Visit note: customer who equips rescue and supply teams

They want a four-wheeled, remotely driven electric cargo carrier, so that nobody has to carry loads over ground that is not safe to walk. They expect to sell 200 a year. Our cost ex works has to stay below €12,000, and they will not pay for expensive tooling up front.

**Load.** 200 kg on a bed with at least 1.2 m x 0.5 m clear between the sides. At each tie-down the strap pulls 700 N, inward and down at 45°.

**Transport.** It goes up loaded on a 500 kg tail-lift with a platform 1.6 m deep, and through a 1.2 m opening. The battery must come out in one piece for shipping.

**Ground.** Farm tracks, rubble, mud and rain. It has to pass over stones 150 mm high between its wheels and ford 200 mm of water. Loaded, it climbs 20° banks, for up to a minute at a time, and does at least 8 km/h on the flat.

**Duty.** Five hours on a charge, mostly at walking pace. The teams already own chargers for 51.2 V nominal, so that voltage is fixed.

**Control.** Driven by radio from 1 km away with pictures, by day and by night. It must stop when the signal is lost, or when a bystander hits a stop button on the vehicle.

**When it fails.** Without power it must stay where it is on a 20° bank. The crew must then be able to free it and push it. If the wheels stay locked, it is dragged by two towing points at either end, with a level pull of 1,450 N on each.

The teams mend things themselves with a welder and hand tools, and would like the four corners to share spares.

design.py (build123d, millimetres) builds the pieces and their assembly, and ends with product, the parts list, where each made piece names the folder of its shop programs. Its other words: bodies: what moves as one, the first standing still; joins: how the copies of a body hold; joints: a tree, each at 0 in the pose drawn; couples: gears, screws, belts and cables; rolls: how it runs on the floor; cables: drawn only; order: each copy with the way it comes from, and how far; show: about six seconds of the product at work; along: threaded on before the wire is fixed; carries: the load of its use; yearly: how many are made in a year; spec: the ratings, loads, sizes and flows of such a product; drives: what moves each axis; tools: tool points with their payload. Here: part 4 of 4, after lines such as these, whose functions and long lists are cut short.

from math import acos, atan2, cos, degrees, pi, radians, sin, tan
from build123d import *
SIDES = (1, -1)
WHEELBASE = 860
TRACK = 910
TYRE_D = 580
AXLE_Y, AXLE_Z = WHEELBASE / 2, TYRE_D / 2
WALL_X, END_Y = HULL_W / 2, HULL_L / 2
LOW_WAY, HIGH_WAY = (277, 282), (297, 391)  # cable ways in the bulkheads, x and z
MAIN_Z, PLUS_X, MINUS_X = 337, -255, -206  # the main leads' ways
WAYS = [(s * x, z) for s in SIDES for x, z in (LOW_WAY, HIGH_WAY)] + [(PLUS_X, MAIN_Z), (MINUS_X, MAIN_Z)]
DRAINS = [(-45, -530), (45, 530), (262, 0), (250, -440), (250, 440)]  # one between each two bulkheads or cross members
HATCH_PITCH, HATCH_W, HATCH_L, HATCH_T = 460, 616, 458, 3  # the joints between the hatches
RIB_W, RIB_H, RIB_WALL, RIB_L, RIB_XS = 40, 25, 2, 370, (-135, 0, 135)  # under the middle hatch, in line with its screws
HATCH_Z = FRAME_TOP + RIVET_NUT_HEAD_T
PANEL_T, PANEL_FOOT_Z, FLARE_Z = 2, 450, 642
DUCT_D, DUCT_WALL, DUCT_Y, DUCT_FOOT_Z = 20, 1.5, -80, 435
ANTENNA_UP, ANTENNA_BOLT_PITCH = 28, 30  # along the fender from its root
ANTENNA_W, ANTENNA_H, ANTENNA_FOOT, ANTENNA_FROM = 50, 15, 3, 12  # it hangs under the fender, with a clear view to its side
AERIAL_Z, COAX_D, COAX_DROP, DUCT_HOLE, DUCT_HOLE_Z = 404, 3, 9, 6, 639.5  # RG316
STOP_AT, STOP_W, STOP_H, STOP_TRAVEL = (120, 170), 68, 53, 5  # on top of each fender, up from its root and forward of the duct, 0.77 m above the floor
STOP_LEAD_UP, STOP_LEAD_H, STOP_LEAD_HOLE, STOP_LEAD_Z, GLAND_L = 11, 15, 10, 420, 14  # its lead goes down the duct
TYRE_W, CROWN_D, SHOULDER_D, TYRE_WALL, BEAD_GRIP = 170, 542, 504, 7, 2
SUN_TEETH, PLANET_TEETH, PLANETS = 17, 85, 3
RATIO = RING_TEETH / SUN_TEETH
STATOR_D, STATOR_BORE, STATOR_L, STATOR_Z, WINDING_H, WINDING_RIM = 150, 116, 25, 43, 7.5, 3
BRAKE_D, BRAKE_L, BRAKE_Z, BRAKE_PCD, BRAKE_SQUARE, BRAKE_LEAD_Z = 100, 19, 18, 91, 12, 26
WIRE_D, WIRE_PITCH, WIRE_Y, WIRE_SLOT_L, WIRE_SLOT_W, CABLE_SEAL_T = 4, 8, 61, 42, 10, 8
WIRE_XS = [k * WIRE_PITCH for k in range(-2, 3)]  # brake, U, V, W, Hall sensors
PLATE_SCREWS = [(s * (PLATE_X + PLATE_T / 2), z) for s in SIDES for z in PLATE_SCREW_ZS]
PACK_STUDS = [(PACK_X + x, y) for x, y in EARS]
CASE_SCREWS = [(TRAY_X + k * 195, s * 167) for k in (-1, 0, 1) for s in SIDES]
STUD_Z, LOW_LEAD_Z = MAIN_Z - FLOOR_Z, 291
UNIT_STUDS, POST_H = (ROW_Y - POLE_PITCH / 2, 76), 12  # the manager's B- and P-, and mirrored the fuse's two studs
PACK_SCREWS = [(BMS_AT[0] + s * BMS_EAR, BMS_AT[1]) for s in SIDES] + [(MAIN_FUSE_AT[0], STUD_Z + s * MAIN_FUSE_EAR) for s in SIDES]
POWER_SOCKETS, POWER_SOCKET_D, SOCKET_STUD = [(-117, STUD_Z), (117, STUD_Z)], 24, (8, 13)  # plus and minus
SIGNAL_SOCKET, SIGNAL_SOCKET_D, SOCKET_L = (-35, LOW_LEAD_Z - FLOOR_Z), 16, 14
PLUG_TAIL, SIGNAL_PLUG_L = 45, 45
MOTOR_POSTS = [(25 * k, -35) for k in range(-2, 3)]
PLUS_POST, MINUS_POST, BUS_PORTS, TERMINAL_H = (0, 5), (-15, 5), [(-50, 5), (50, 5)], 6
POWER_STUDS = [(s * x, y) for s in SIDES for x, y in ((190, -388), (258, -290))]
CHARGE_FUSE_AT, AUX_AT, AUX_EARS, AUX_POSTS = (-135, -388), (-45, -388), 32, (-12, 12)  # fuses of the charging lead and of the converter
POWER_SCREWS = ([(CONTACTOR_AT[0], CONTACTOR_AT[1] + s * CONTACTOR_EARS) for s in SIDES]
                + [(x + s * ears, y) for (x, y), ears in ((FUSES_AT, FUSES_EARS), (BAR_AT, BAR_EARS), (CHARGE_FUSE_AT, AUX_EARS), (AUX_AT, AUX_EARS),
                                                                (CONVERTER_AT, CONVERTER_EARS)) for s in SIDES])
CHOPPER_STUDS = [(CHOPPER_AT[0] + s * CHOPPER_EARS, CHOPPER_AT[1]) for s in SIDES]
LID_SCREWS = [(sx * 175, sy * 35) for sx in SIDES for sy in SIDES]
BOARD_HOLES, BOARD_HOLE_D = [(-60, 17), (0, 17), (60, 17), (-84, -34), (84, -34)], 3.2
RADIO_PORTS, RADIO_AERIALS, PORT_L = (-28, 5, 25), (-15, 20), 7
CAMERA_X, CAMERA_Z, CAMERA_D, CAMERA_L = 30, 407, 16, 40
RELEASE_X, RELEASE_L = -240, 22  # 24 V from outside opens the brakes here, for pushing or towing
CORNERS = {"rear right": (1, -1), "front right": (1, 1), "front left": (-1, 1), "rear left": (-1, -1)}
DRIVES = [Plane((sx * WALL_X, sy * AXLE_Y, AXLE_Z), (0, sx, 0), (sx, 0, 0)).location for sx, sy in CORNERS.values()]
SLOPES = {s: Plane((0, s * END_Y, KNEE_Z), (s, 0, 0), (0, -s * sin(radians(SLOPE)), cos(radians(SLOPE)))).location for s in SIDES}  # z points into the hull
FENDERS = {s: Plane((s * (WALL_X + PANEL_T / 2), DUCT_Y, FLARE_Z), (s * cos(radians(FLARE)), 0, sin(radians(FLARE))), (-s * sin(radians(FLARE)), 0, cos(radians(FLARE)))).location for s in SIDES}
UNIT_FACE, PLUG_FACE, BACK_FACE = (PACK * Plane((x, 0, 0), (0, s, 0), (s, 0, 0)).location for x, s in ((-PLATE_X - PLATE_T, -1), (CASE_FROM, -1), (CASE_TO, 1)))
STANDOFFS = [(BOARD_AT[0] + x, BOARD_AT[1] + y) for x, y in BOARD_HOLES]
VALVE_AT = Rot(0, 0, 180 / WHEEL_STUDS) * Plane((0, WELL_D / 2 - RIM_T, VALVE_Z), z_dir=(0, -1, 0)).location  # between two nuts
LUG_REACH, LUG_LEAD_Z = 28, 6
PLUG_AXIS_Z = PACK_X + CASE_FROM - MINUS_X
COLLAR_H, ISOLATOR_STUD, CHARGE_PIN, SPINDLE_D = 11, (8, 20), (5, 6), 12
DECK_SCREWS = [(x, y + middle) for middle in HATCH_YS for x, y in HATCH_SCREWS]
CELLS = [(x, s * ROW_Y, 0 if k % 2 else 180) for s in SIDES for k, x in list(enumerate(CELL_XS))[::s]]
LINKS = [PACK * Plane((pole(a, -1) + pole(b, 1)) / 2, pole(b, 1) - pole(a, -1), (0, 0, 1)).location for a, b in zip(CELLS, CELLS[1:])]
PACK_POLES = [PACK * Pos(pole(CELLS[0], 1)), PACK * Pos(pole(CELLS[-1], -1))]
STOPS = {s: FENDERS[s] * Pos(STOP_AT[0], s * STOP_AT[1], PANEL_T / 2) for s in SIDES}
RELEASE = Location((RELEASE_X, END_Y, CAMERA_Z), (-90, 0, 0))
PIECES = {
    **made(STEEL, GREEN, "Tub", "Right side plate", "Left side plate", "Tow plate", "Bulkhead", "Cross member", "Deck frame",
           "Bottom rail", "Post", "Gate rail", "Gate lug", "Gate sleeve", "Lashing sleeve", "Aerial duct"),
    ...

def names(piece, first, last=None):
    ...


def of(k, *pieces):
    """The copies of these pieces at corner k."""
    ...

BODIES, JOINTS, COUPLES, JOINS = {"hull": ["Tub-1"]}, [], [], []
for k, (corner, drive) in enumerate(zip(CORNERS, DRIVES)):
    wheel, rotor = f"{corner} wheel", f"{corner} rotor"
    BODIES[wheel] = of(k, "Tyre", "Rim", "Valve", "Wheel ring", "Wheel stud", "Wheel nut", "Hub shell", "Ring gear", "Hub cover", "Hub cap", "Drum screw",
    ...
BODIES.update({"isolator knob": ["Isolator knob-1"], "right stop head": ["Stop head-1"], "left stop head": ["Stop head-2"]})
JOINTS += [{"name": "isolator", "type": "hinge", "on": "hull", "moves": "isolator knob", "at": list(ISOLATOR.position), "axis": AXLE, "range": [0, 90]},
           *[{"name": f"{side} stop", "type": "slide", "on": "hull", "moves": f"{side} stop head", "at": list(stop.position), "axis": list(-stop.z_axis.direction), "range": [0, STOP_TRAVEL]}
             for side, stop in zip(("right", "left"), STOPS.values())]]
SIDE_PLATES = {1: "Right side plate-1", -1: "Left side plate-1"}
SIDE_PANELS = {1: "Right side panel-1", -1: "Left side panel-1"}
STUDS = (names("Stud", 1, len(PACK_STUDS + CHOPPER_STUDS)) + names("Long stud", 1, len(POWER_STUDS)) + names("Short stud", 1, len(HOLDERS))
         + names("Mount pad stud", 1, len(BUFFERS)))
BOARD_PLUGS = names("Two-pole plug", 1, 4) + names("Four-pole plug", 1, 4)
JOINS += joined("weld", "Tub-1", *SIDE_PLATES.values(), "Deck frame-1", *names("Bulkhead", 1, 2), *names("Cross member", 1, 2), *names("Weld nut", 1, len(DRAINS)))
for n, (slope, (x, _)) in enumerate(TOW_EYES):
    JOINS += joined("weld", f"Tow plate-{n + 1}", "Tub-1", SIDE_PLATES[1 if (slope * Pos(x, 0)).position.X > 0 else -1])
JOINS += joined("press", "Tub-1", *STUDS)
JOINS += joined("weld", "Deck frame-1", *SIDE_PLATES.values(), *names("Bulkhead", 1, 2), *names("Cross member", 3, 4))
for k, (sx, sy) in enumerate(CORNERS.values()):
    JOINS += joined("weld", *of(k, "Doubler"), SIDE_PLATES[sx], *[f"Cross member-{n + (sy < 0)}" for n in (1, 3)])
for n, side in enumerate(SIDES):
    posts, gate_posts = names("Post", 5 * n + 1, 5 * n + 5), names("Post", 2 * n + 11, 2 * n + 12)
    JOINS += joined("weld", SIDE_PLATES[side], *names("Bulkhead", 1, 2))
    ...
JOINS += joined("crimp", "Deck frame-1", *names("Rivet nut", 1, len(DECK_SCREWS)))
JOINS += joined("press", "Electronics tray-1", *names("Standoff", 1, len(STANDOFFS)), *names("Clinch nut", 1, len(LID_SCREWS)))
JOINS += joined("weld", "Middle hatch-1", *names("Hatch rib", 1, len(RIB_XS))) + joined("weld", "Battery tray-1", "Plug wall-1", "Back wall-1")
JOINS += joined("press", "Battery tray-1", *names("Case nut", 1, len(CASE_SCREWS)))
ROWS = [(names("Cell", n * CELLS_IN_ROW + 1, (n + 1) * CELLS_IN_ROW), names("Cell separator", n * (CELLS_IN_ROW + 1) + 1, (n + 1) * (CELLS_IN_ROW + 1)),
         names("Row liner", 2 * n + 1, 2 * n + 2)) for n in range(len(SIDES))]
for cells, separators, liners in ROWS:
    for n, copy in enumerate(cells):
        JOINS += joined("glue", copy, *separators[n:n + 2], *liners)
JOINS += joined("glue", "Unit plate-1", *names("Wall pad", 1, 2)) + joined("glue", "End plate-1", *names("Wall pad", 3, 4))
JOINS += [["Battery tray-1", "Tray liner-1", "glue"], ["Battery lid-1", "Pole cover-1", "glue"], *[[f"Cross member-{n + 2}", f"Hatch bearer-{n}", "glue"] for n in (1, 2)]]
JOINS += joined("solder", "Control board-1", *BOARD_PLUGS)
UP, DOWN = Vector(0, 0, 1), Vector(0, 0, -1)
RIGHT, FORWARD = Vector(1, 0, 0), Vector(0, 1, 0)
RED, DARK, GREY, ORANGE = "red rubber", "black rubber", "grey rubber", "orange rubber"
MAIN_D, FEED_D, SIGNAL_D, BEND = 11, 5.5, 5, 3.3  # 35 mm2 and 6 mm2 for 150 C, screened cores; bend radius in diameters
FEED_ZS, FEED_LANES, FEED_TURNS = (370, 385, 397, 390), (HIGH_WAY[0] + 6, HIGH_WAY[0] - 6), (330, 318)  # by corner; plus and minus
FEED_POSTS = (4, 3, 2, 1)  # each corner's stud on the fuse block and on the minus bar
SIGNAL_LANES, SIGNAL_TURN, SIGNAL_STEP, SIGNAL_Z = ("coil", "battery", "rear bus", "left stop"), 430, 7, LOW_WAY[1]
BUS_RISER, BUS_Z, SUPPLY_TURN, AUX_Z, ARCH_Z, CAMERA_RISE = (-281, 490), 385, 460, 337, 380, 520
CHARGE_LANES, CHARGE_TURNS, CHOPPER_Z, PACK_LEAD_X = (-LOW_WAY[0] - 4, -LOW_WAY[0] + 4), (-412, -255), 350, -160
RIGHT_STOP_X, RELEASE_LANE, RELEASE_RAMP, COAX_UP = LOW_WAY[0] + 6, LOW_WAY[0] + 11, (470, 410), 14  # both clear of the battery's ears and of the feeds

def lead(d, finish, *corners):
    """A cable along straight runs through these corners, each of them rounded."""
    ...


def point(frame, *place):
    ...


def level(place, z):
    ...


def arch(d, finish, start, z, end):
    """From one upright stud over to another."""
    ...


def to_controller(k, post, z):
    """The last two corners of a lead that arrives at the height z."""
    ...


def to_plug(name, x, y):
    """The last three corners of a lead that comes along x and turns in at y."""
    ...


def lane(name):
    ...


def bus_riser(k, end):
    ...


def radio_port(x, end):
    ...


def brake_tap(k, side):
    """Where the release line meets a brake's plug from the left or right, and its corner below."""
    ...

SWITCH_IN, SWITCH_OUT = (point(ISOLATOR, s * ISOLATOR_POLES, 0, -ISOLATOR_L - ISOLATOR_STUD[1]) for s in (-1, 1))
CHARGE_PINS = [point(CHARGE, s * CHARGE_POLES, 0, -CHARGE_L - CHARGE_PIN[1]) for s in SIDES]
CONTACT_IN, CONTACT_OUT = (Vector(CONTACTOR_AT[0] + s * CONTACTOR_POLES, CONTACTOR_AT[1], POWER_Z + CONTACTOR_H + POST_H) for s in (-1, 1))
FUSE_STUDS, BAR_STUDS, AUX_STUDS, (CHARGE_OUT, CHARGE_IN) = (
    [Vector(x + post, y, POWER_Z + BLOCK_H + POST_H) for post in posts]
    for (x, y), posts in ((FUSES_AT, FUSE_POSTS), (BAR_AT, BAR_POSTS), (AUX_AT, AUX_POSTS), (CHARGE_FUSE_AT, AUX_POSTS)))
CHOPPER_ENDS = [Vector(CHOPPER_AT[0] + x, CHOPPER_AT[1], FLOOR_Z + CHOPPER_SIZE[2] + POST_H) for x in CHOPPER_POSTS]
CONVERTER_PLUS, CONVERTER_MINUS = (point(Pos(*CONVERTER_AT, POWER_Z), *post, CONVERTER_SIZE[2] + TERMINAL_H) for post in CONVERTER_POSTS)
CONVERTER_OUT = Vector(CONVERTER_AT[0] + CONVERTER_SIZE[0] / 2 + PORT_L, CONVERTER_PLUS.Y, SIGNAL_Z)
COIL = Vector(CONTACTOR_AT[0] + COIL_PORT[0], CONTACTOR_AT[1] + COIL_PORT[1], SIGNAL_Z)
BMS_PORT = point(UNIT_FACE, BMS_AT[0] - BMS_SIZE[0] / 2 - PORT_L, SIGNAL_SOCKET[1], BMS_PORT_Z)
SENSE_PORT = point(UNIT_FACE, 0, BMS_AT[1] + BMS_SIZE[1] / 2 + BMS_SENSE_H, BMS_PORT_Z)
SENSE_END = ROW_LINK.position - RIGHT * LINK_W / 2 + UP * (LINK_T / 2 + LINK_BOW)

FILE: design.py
SIGNAL_IN, SIGNAL_OUT = (point(PLUG_FACE, *SIGNAL_SOCKET, z) for z in (-SOCKET_L, SIGNAL_PLUG_L))
PLUS_TAIL, MINUS_TAIL = (point(PLUG_FACE, x + PLUG_TAIL, y, PLUG_AXIS_Z) for x, y in POWER_SOCKETS)
BATTERY_LANE = lane("battery")
STOP_LANES = [to_plug("right stop", RIGHT_STOP_X, SUPPLY_TURN + SIGNAL_STEP), lane("left stop")]
BATTERY_TURN = Vector(BATTERY_LANE[0][0], SIGNAL_OUT.Y, SIGNAL_OUT.Z)
STOP_RUNS = [[point(FENDERS[s], STOP_LEAD_UP, s * y, z) for y, z in ((STOP_AT[1], PANEL_T / 2 + STOP_LEAD_H), (0, PANEL_T / 2 + STOP_LEAD_H), (0, -6))] for s in SIDES]
RELEASE_Y, RELEASE_Z = tuple(brake_tap(1, 1)[1])[1:]

CABLES = [
    lead(SIGNAL_D, GREY, SENSE_PORT, level(SENSE_PORT, SENSE_END.Z), SENSE_END),
    lead(SIGNAL_D, GREY, BMS_PORT, (BMS_PORT.X, SIGNAL_IN.Y, SIGNAL_IN.Z), SIGNAL_IN),
    lead(MAIN_D, RED, PLUS_TAIL, (MINUS_X, SWITCH_IN.Y, MAIN_Z), SWITCH_IN),
    lead(MAIN_D, RED, (PLUS_X, SWITCH_OUT.Y - ISOLATOR_STUD[0] / 2, MAIN_Z), level(CONTACT_IN + FORWARD * 5, MAIN_Z)),
    arch(MAIN_D, RED, CONTACT_OUT, ARCH_Z, FUSE_STUDS[0]),
    lead(MAIN_D, DARK, MINUS_TAIL, level(BAR_STUDS[0], MAIN_Z), BAR_STUDS[0]),
    arch(FEED_D, RED, FUSE_STUDS[-1], CHOPPER_Z, CHOPPER_ENDS[0]),
    arch(FEED_D, DARK, BAR_STUDS[-2], CHOPPER_Z, CHOPPER_ENDS[1]),
    lead(WIRE_D, RED, level(CONTACT_IN - FORWARD * 5, AUX_Z), (PLUS_X, CHARGE_IN.Y, AUX_Z), level(CHARGE_IN, AUX_Z), CHARGE_IN),
    lead(WIRE_D, RED, level(CHARGE_IN + RIGHT * 5, LOW_LEAD_Z), level(AUX_STUDS[0] - RIGHT * 5, LOW_LEAD_Z)),
    lead(WIRE_D, RED, AUX_STUDS[1], level(AUX_STUDS[1], AUX_Z), (CONVERTER_PLUS.X, AUX_AT[1], AUX_Z), level(CONVERTER_PLUS, AUX_Z), CONVERTER_PLUS),
    arch(WIRE_D, DARK, BAR_STUDS[-1], AUX_Z, CONVERTER_MINUS),
    lead(SIGNAL_D, GREY, CONVERTER_OUT, (LOW_WAY[0], CONVERTER_OUT.Y, SIGNAL_Z), *to_plug("supply", LOW_WAY[0], SUPPLY_TURN)),
    lead(SIGNAL_D, GREY, COIL, *lane("coil")),
    lead(SIGNAL_D, GREY, SIGNAL_OUT, BATTERY_TURN, BATTERY_TURN + FORWARD * 40, level(BATTERY_TURN + FORWARD * 90, SIGNAL_Z), *BATTERY_LANE),
    *[lead(WIRE_D, DARK, point(STOPS[s], -STOP_W / 2 - GLAND_L, 0, STOP_LEAD_H), *run, level(run[-1], STOP_LEAD_Z),
           *[(way[0][0], DUCT_Y, z) for z in (STOP_LEAD_Z, SIGNAL_Z)], *way) for s, run, way in zip(SIDES, STOP_RUNS, STOP_LANES)],
    lead(SIGNAL_D, GREY, *bus_riser(3, -1), *lane("rear bus")),
    lead(SIGNAL_D, GREY, *bus_riser(2, 1)[:-1], *to_plug("front bus", *BUS_RISER)),
    lead(SIGNAL_D, GREY, *to_controller(3, BUS_PORTS[0], BUS_Z)[::-1], *to_controller(0, BUS_PORTS[1], BUS_Z)),
    lead(SIGNAL_D, GREY, *to_controller(2, BUS_PORTS[1], BUS_Z)[::-1], *to_controller(1, BUS_PORTS[0], BUS_Z)),
    lead(SIGNAL_D, GREY, radio_port(RADIO_PORTS[0], 1), *to_plug("radio", radio_port(RADIO_PORTS[0], 1).X, SIGNAL_TURN)),
    lead(WIRE_D, GREY, point(RELEASE, 0, 0, -RELEASE_L), *[(RELEASE_X, RELEASE_Y, z) for z in (CAMERA_Z, RELEASE_Z)], *brake_tap(2, -1)[::-1]),
    lead(WIRE_D, GREY, *brake_tap(2, 1), *brake_tap(1, -1)[::-1]),
    lead(WIRE_D, GREY, *brake_tap(1, 1), *[(RELEASE_LANE, s * y, z) for s in SIDES for y, z in list(zip((RELEASE_Y, *RELEASE_RAMP), (RELEASE_Z, RELEASE_Z, SIGNAL_Z)))[::s]],
         *brake_tap(0, 1)[::-1]),
    lead(WIRE_D, GREY, *brake_tap(0, -1), *brake_tap(3, 1)[::-1]),
]
for s, finish, place, (socket_x, _) in zip(SIDES, (RED, DARK), PACK_POLES, POWER_SOCKETS):  # inside the pack: pole to fuse or manager, and on to the socket
    start = point(place, -LUG_REACH, 0, LUG_LEAD_Z)
    CABLES.append(lead(MAIN_D, finish, start, *[(PACK_LEAD_X, start.Y, z) for z in (start.Z, MAIN_Z + 3)]))
    CABLES.append(lead(MAIN_D, finish, *[(PACK_LEAD_X, s * y, MAIN_Z) for y in (UNIT_STUDS[1] + 3, abs(socket_x) - SOCKET_STUD[0] / 2)]))
for finish, stud, x, y, end in zip((RED, DARK), (CHARGE_OUT - FORWARD * 5, BAR_STUDS[1] + FORWARD * 5), CHARGE_LANES, CHARGE_TURNS, CHARGE_PINS):
    CABLES.append(lead(WIRE_D, finish, level(stud, LOW_LEAD_Z), (stud.X, y, LOW_LEAD_Z), (x, y, LOW_LEAD_Z), (x, end.Y, LOW_LEAD_Z), end))
for k, (sx, sy) in enumerate(CORNERS.values()):
    z = FEED_ZS[k]
    for finish, studs, post, x, y in zip((RED, DARK), (FUSE_STUDS, BAR_STUDS[1:]), (PLUS_POST, MINUS_POST), FEED_LANES, FEED_TURNS):
        stud, (turn, end) = studs[FEED_POSTS[k]], to_controller(k, post, z)
        run = [(x, stud.Y, z), (x, y, z), (turn.X, y, z)] if sy > 0 else [(turn.X, stud.Y, z)] * (sx > 0)
        CABLES.append(lead(FEED_D, finish, stud, level(stud, z), *run, turn, end))
    for n, (x, post) in enumerate(zip(WIRE_XS, MOTOR_POSTS)):
        brake = [point(DRIVES[k], x, y, BRAKE_LEAD_Z) for y in (((BRAKE_D / 2) ** 2 - x ** 2) ** 0.5, WIRE_Y)]
        start = [point(DRIVES[k], x, WIRE_Y, STATOR_Z - WINDING_H - 3)] if n else brake
        turn, end = to_controller(k, post, AXLE_Z + WIRE_Y)
        CABLES.append(lead(WIRE_D, ORANGE if 0 < n < 4 else GREY, *start, (turn.X, start[-1].Y, turn.Z), turn, end))
for s, x, aerial_x, reach, rise in zip(SIDES, RADIO_PORTS[:0:-1], RADIO_AERIALS, (30, 20), (45, 30)):
    port = radio_port(x, 1)
    top = port + FORWARD * reach + UP * rise
    CABLES.append(lead(WIRE_D, DARK, port, port + FORWARD * reach, top, (s * CAMERA_X, top.Y, top.Z), (s * CAMERA_X, CAMERA_RISE, CAMERA_Z), (s * CAMERA_X, END_Y - CAMERA_L, CAMERA_Z)))
    port, lane_x = radio_port(aerial_x, -1), s * HIGH_WAY[0]
    foot = port - FORWARD * (50 - reach)
    turn, end = (point(FENDERS[s], up, 0, -COAX_DROP) for up in (COAX_UP, ANTENNA_UP + ANTENNA_FROM))
    CABLES.append(lead(COAX_D, DARK, port, foot, level(foot, AERIAL_Z), (lane_x, foot.Y, AERIAL_Z), (lane_x, DUCT_Y, AERIAL_Z), level(turn, AERIAL_Z), turn, end))


# ---------------------------------------------------------------- Order of assembly

def put(copies, way=None, travel=60):
    return {"put": [copies] if isinstance(copies, str) else copies, **({"from": list(way), "travel": travel} if way is not None else {})}


def put_along(copies, *path):
    return {"put": [copies] if isinstance(copies, str) else copies, "path": [list(move) for move in path]}


def one_by_one(copies, way, travel=60):
    return [put(copy, way, travel) for copy in copies]


def group(name, *steps):
    return {"group": name, "steps": list(steps)}


def drive_steps(k, corner, out, end):
    """One hub drive, built on the bench and bolted to the hull; its wheel goes on from outside.

    The rotor is lowered on the guide pins with the brake opened by 24 V, and turned by a planet until its square drops in."""
    def step(way, *pieces, travel=140):
        return put(of(k, *pieces), way, travel)

    def fit(name, way, travel=160):
        return put(f"@{corner} {name}", way, travel)

    seals = of(k, "Drum O-ring")
    planets = [[of(k, piece)[n] for piece in ("Planet", "Planet bearing inner", "Planet bearing outer", "Planet circlip")] for n in range(PLANETS)]
    return [
        *[group(f"{corner} planet {n + 1}", put(gear), put([inner, outer], out), put(clip, out)) for n, (gear, inner, outer, clip) in enumerate(planets)],
        group(f"{corner} carrier", step(None, "Carrier"), step(-out, "Pilot bearing inner", "Pilot bearing outer")),
        group(f"{corner} rotor", step(None, "End shield"), step(out, "Planet pin"), step(-out, "Rotor bearing inner", "Rotor bearing outer"), step(-out, "Shield circlip"),
              step(out, "Rotor shaft"), step(-out, "Rotor spacer"), step(DRIVES[k].x_axis.direction, "Key"), step(-out, "Rotor hub"), step(-out, "Shaft circlip"),
              step(-out, "Magnet ring"), *[fit(f"planet {n + 1}", out) for n in range(PLANETS)], fit("carrier", out)),
        group(f"{corner} shell", step(None, "Hub shell"), step(-out, "Wheel stud"), step(out, "Main bearing inner", "Main bearing outer"),
              step(-out, "Lip seal"), put(seals[0], out)),
        group(f"{corner} cover", step(None, "Hub cover"), step(-out, "Nose bearing inner", "Nose bearing outer"), put(seals[1], -out)),
        group(f"{corner} wheel", step(None, "Rim"), step(-out, "Wheel ring"), step((DRIVES[k] * VALVE_AT).z_axis.direction * -1, "Valve"), step(out, "Tyre", travel=200)),
        group(f"{corner} drive", step(None, "Motor housing"), step(-out, "Wear sleeve", "Mount dowel"), step(out, "Guide pin"), step(out, "Brake", "Brake disc"),
              step(out, "Brake screw"), step(out, "Stator", "Windings", "Hall board"), step(-out, "Cable seal"), fit("rotor", out), step(out, "Cage screw"),
              fit("shell", -out), step(out, "Ring gear"), step(out, "End shim"), fit("cover", out), step(out, "Drum screw"), step(out, "Cap O-ring"),
              step(out, "Hub cap"), step(out, "Cap screw"), step(-out, "Hull O-ring")),
        fit("drive", out), put_along(of(k, "Mount screw"), -out * 100, -FORWARD * end * 100, UP * 300), fit("wheel", out, 200), step(out, "Wheel nut"),
    ]


def controller_steps(k, corner, end):
    """Screwed to its spreader on the bench, and bolted to the slope from outside."""
    normal, name = SLOPES[end].z_axis.direction, f"{corner} controller"
    return [group(name, put(of(k, "Heat spreader")), put(of(k, "Motor controller"), normal), put(of(k, "Unit screw"), normal)),
            put_along("@" + name, normal * 30, -FORWARD * end * 40, UP * 250), put(of(k, "Slope bolt"), -normal)]


def battery_steps():
    """The pack is built, linked, closed and tested on the bench, and goes in whole."""
    rows = [group(f"row {n + 1}", put(separators[0]), *one_by_one([copy for pair in zip(cells, separators[1:]) for copy in pair], RIGHT * s),
                  *[put(liner, FORWARD * k) for liner, k in zip(liners, SIDES)]) for n, (s, (cells, separators, liners)) in enumerate(zip(SIDES, ROWS))]
    return [
        *rows,
        group("end plate", put("End plate-1"), put(names("Wall pad", 3, 4), -RIGHT)),
        group("stack", put("Unit plate-1"), put(names("Wall pad", 1, 2), RIGHT), put(names("Tie rod", 1, 2), RIGHT), *one_by_one(["@row 1", "@row 2"], UP, 160),
              put("@end plate", RIGHT), put(names("Rod nut", 1, 2), RIGHT), put(["Battery manager-1", "Main fuse-1"], -RIGHT), put(names("Pack screw", 1, len(PACK_SCREWS)), -RIGHT)),
        group("battery lid", put("Battery lid-1"), put("Pole cover-1", DOWN)),
        group("battery", put("Battery tray-1"), put(["Plug wall-1", "Back wall-1"], UP, 170), put(names("Case nut", 1, len(CASE_SCREWS)), DOWN, 20),
              put(["Battery handle-1", "Power socket-1", "Power socket-2", "Signal socket-1"], -RIGHT), put("Battery handle-2", RIGHT),
              put(names("Handle screw", 1, 2) + names("Socket nut", 1, 2) + ["Signal nut-1"], RIGHT), put(names("Handle screw", 3, 4), -RIGHT),
              put("Tray liner-1", UP, 170), put("@stack", UP, 170),
              *[put(names("Plate screw", n * len(PLATE_SCREWS) + 1, (n + 1) * len(PLATE_SCREWS)), FORWARD * s) for n, s in enumerate(SIDES)],
              put(names("Cell link", 1, len(LINKS)) + ["Row link-1"] + names("Cable lug", 1, 2), UP), put(names("Pole screw", 1, 2 * len(CELLS)), UP),
              put("@battery lid", UP), put(names("Case screw", 1, len(CASE_SCREWS)), UP)),
        put("@battery", UP, 250), put(names("Stud nut", 1, len(PACK_STUDS)), UP, 250),
        put_along(names("Power plug", 1, 2) + ["Signal plug-1"], -RIGHT * 35, UP * 250),
    ]


def basket_steps(n, side):
    out, normal, name = RIGHT * side, FENDERS[side].z_axis.direction, ("right side", "left side")[n]
    return [group(name, put(of(n, "Bottom rail")), put(names("Post", 5 * n + 1, 5 * n + 5), UP), put(of(n, "Top rail"), UP),
                  put(names("Gate sleeve", 4 * n + 1, 4 * n + 4), out), put(names("Lashing sleeve", 2 * n + 1, 2 * n + 2), UP), put(SIDE_PANELS[side], out),
                  put(names("Fender stay", 2 * n + 1, 2 * n + 2), UP), put(of(n, "Aerial duct"), DOWN, 220),
                  put(names("Lashing screw", 2 * n + 1, 2 * n + 2), UP), put(names("Lashing eye", 2 * n + 1, 2 * n + 2), DOWN),
                  put(of(n, "Antenna"), -normal, 15), put(names("Antenna screw", 2 * n + 1, 2 * n + 2), -normal, 20), put(names("Antenna nut", 2 * n + 1, 2 * n + 2), normal, 20)),
            put("@" + name, UP, 300), put(names("Panel bolt", 6 * n + 1, 6 * n + 6), out, 25), put(names("Lock nut", 6 * n + 1, 6 * n + 6), -out, 25)]


def gate_steps(n, end):
    name = ("front gate", "tail gate")[n]
    return [group(name, put(f"Gate rail-{2 * n + 1}"), put(names("Post", 2 * n + 11, 2 * n + 12), UP), put(f"Gate rail-{2 * n + 2}", UP),
                  put(names("Gate lug", 4 * n + 1, 4 * n + 4), -FORWARD * end)),
            put("@" + name, FORWARD * end, 100), put(names("Gate shim", 4 * n + 1, 4 * n + 4), UP, 30)]


# Hull, side frames, gates and rims are coated once they are welded, which also seals the studs in the belly; the cables are laid before the battery goes in
ORDER = [
    put("Tub-1"), *[put(names("Tow plate", 2 * n + 1, 2 * n + 2), SLOPES[end].z_axis.direction) for n, end in enumerate(SIDES)],
    put(names("Weld nut", 1, len(DRAINS)), DOWN), put(STUDS, DOWN), *[put(SIDE_PLATES[s], RIGHT * s) for s in SIDES],
    put(names("Doubler", 1, 4) + names("Bulkhead", 1, 2), UP, 250), put(names("Cross member", 1, 2), UP, 250), put(names("Cross member", 3, 4), UP),
    put("Deck frame-1", UP), put(names("Rivet nut", 1, len(DECK_SCREWS)), UP), put(names("Grommet", 1, 2 * len(WAYS)), FORWARD, 20),
    *[put(of(n, "Aerial grommet", "Lead grommet"), RIGHT * s) for n, s in enumerate(SIDES)],
    *[put(names("Tow eye", 2 * n + 1, 2 * n + 2), -SLOPES[end].z_axis.direction) for n, end in enumerate(SIDES)], put(names("Drain screw", 1, len(DRAINS)), DOWN),
    *[step for n, side in enumerate(SIDES) for step in basket_steps(n, side)],
    *[step for n, stop in enumerate(STOPS.values())
      for step in (put(of(n, "Stop button", "Stop head", "Fender grommet"), stop.z_axis.direction, 15), put(names("Stop screw", 4 * n + 1, 4 * n + 4), -stop.z_axis.direction, 20))],
    *[step for k, (corner, (sx, sy)) in enumerate(CORNERS.items()) for step in controller_steps(k, corner, sy)],
    *[step for k, (corner, (sx, sy)) in enumerate(CORNERS.items()) for step in drive_steps(k, corner, RIGHT * sx, sy)],
    group("power panel", put("Power panel-1"), put(["Contactor-1", "Fuse block-1", "Minus bar-1", "Charge fuse-1", "Converter fuse-1", "Converter-1"], UP, 100),
          put(names("Power screw", 1, len(POWER_SCREWS)), UP, 100)),
    *[put_along(names("Cable holder", 3 * n + 1, 3 * n + 3), UP * 20, -RIGHT * s * 40, UP * 250) for n, s in enumerate(SIDES)],
    put(names("Panel spacer", 1, 4), UP, 250), put("@power panel", UP, 250),
    put_along("Brake chopper-1", UP * 40, -FORWARD * 30, UP * 250), put(names("Stud nut", len(PACK_STUDS) + 1, len(PACK_STUDS + CHOPPER_STUDS + POWER_STUDS)), UP, 250),
    group("electronics", put("Electronics tray-1"), put(names("Standoff", 1, len(STANDOFFS)) + names("Clinch nut", 1, len(LID_SCREWS)), DOWN),
          put("Radio-1", UP), put(names("Box screw", 1, 2), DOWN), put("Control board-1", UP), put(BOARD_PLUGS, UP), put(names("Board screw", 1, len(BOARD_HOLES)), UP)),
    put(names("Rubber mount", 1, 4), UP, 250), put("@electronics", UP, 250),
    put(names("Mount pad washer", 1, 4), UP, 250), put(names("Mount pad screw", 1, 4), UP, 250),
    put("Electronics lid-1", UP, 250), put(names("Box screw", 3, 6), UP, 250),
    put(["Day camera-1", "Thermal camera-1", "Release socket-1"], FORWARD), put(names("Camera nut", 1, 2) + ["Release nut-1"], -FORWARD),
    put(["Charge socket-1", "Breather-1"], -RIGHT), put_along(["Charge nut-1", "Breather nut-1"], RIGHT * 80, UP * 200),
    put(["Isolator-1", "Isolator knob-1"], -RIGHT, 100), put("Isolator nut-1", RIGHT, 90),
    *battery_steps(),
    group("middle hatch", put("Middle hatch-1"), put(names("Hatch rib", 1, len(RIB_XS)), DOWN), put(names("Finger cup", 1, 2), UP), put(names("Cup nut", 1, 2), DOWN)),
    put(names("Hatch gasket", 1, 3) + names("Hatch bearer", 1, 2), UP), put("@middle hatch", UP),
    *[put_along(f"End hatch-{n + 1}", UP * 2, FORWARD * s * 500) for n, s in enumerate(SIDES)],
    put(names("Deck screw", 1, len(DECK_SCREWS)), UP, 100),
    *[step for n, end in enumerate(SIDES) for step in gate_steps(n, end)],
    *[put(names(piece, first + 2 * n, first + 2 * n + 1), RIGHT * s * way, travel) for n, s in enumerate(SIDES)
      for piece, first, way, travel in (("Gate bolt", 1, 1, 45), ("Gate bolt", 5, -1, 45), ("Lock nut", 13, -1, 20), ("Lock nut", 17, 1, 20))],
]

MOTOR_RATED, MOTOR_PEAK, MOTOR_RPM, MESH_EFFICIENCY = 9, 25, 1100, 0.94  # N m
PAYLOAD_KG = 200
TOW_PULL, LASHING_PULL = 1450, 700

product = {
    "name": "Four-wheel electric cargo carrier",
    "yearly": 200,
    "pieces": PIECES,
    "bodies": BODIES,
    "joins": JOINS,
    "joints": JOINTS,
    "couples": COUPLES,
    "drives": [{"joint": f"{corner} wheel", "by": of(k, "Stator", "Magnet ring"), "rated": round(MOTOR_RATED * RATIO * MESH_EFFICIENCY),
                "peak": round(MOTOR_PEAK * RATIO * MESH_EFFICIENCY), "speed": MOTOR_RPM * 6 / RATIO, "brake": True} for k, corner in enumerate(CORNERS)],
    "rolls": {"along": [0, 1, 0], "wheels": [[f"{corner} wheel", *of(k, "Tyre")] for k, corner in enumerate(CORNERS)]},
    "tools": [{"on": "Middle hatch-1", "at": [0, 0, HATCH_Z + HATCH_T], "payload_kg": PAYLOAD_KG}],
    "carries": [{"on": ["Middle hatch-1"], "newtons": 10 * PAYLOAD_KG}],
    # Rails
    #   51.2 V, 250 A: 16 cells in series > 250 A fuse > plus plug > isolator > contactor > fuse block, on 35 mm2; back by minus bar > minus plug >
    #     battery manager > cells. The four controllers draw 4 x 60 A at most, and converter 5 A.
    #   51.2 V, 60 A four times: 70 A fuse and minus bar > each motor controller, on 6 mm2. Each holds its draw to 60 A, which gives the peak torque up to 1 m/s.
    #   Braking: the current returns through the manager's common port. Charging ends at 90%, which leaves room for 250 m of descent. If the manager bars
    #     charging, the chopper on the fifth 70 A fuse holds the bus at 57 V, and the board slows the vehicle to 0.5 m/s downhill.
    #   24 V, 10 A: 10 A fuse ahead of the contactor > converter > control board. The board makes 12 V, 2 A for radio and cameras, and 3.3 V, 0.1 A for itself.
    #   Charging, 56 V, 30 A: socket > ideal diode and 40 A fuse > load side of the isolator, on 4 mm2; back by the minus bar. The socket's pins are dead.
    #   Brake release, 24 V, 4.2 A from outside: fused socket on the front end > all four brakes, looped from plug to plug on a two-core lead.
    # Drivers and inputs
    #   Each motor: its controller's U, V and W studs, on three 4 mm2 leads through the hull's side (27 A, 75 A for 10 s).
    #   Each motor's Hall sensors and thermistor: its controller's sensor socket, on one six-core lead.
    #   Each brake: its controller's 24 V brake output, on one two-core lead; it closes when the enable line drops. 198 N m at the wheel, against 155 at a lower wheel on 20 degrees.
    #     Diodes in the lead's plug let either the controller or the release line open it, so a dead vehicle rolls.
    #   Controllers: CAN and enable from the board's rear and front bus plugs, looped on from left to right; the two right ones end the bus with 120 ohms.
    #   Contactor coil: the board's coil plug, in series with both stop buttons and the watchdog relay, so that any of them cuts the drives.
    #   Stop buttons: the board's two stop plugs, which it joins in series, each on a two-core lead down the duct on its side.
    #   Battery manager: CAN by the pack's signal plug to the board's battery plug; a sense loom taps every cell link and carries the thermistors.
    #   Radio: 12 V and serial from the board's radio plug; it feeds both cameras, and has a coaxial lead to each antenna.
    "cables": CABLES,
    "order": ORDER,
    "show": [{"move": {"roll": 1200}, "seconds": 3}, {"move": {"roll": 0}, "seconds": 3}],
    "spec": {"size": [WHEELBASE + TYRE_D, TRACK + TYRE_W, None], "grams": 220000,
             "volts": 51.2, "run_hours": 5,
             "loads": [{"on": "Tow eye-3", "newtons": TOW_PULL, "way": [0, -1, 0]}, {"on": "Lashing eye-1", "newtons": LASHING_PULL, "way": [-1, 0, -1]}]},
}
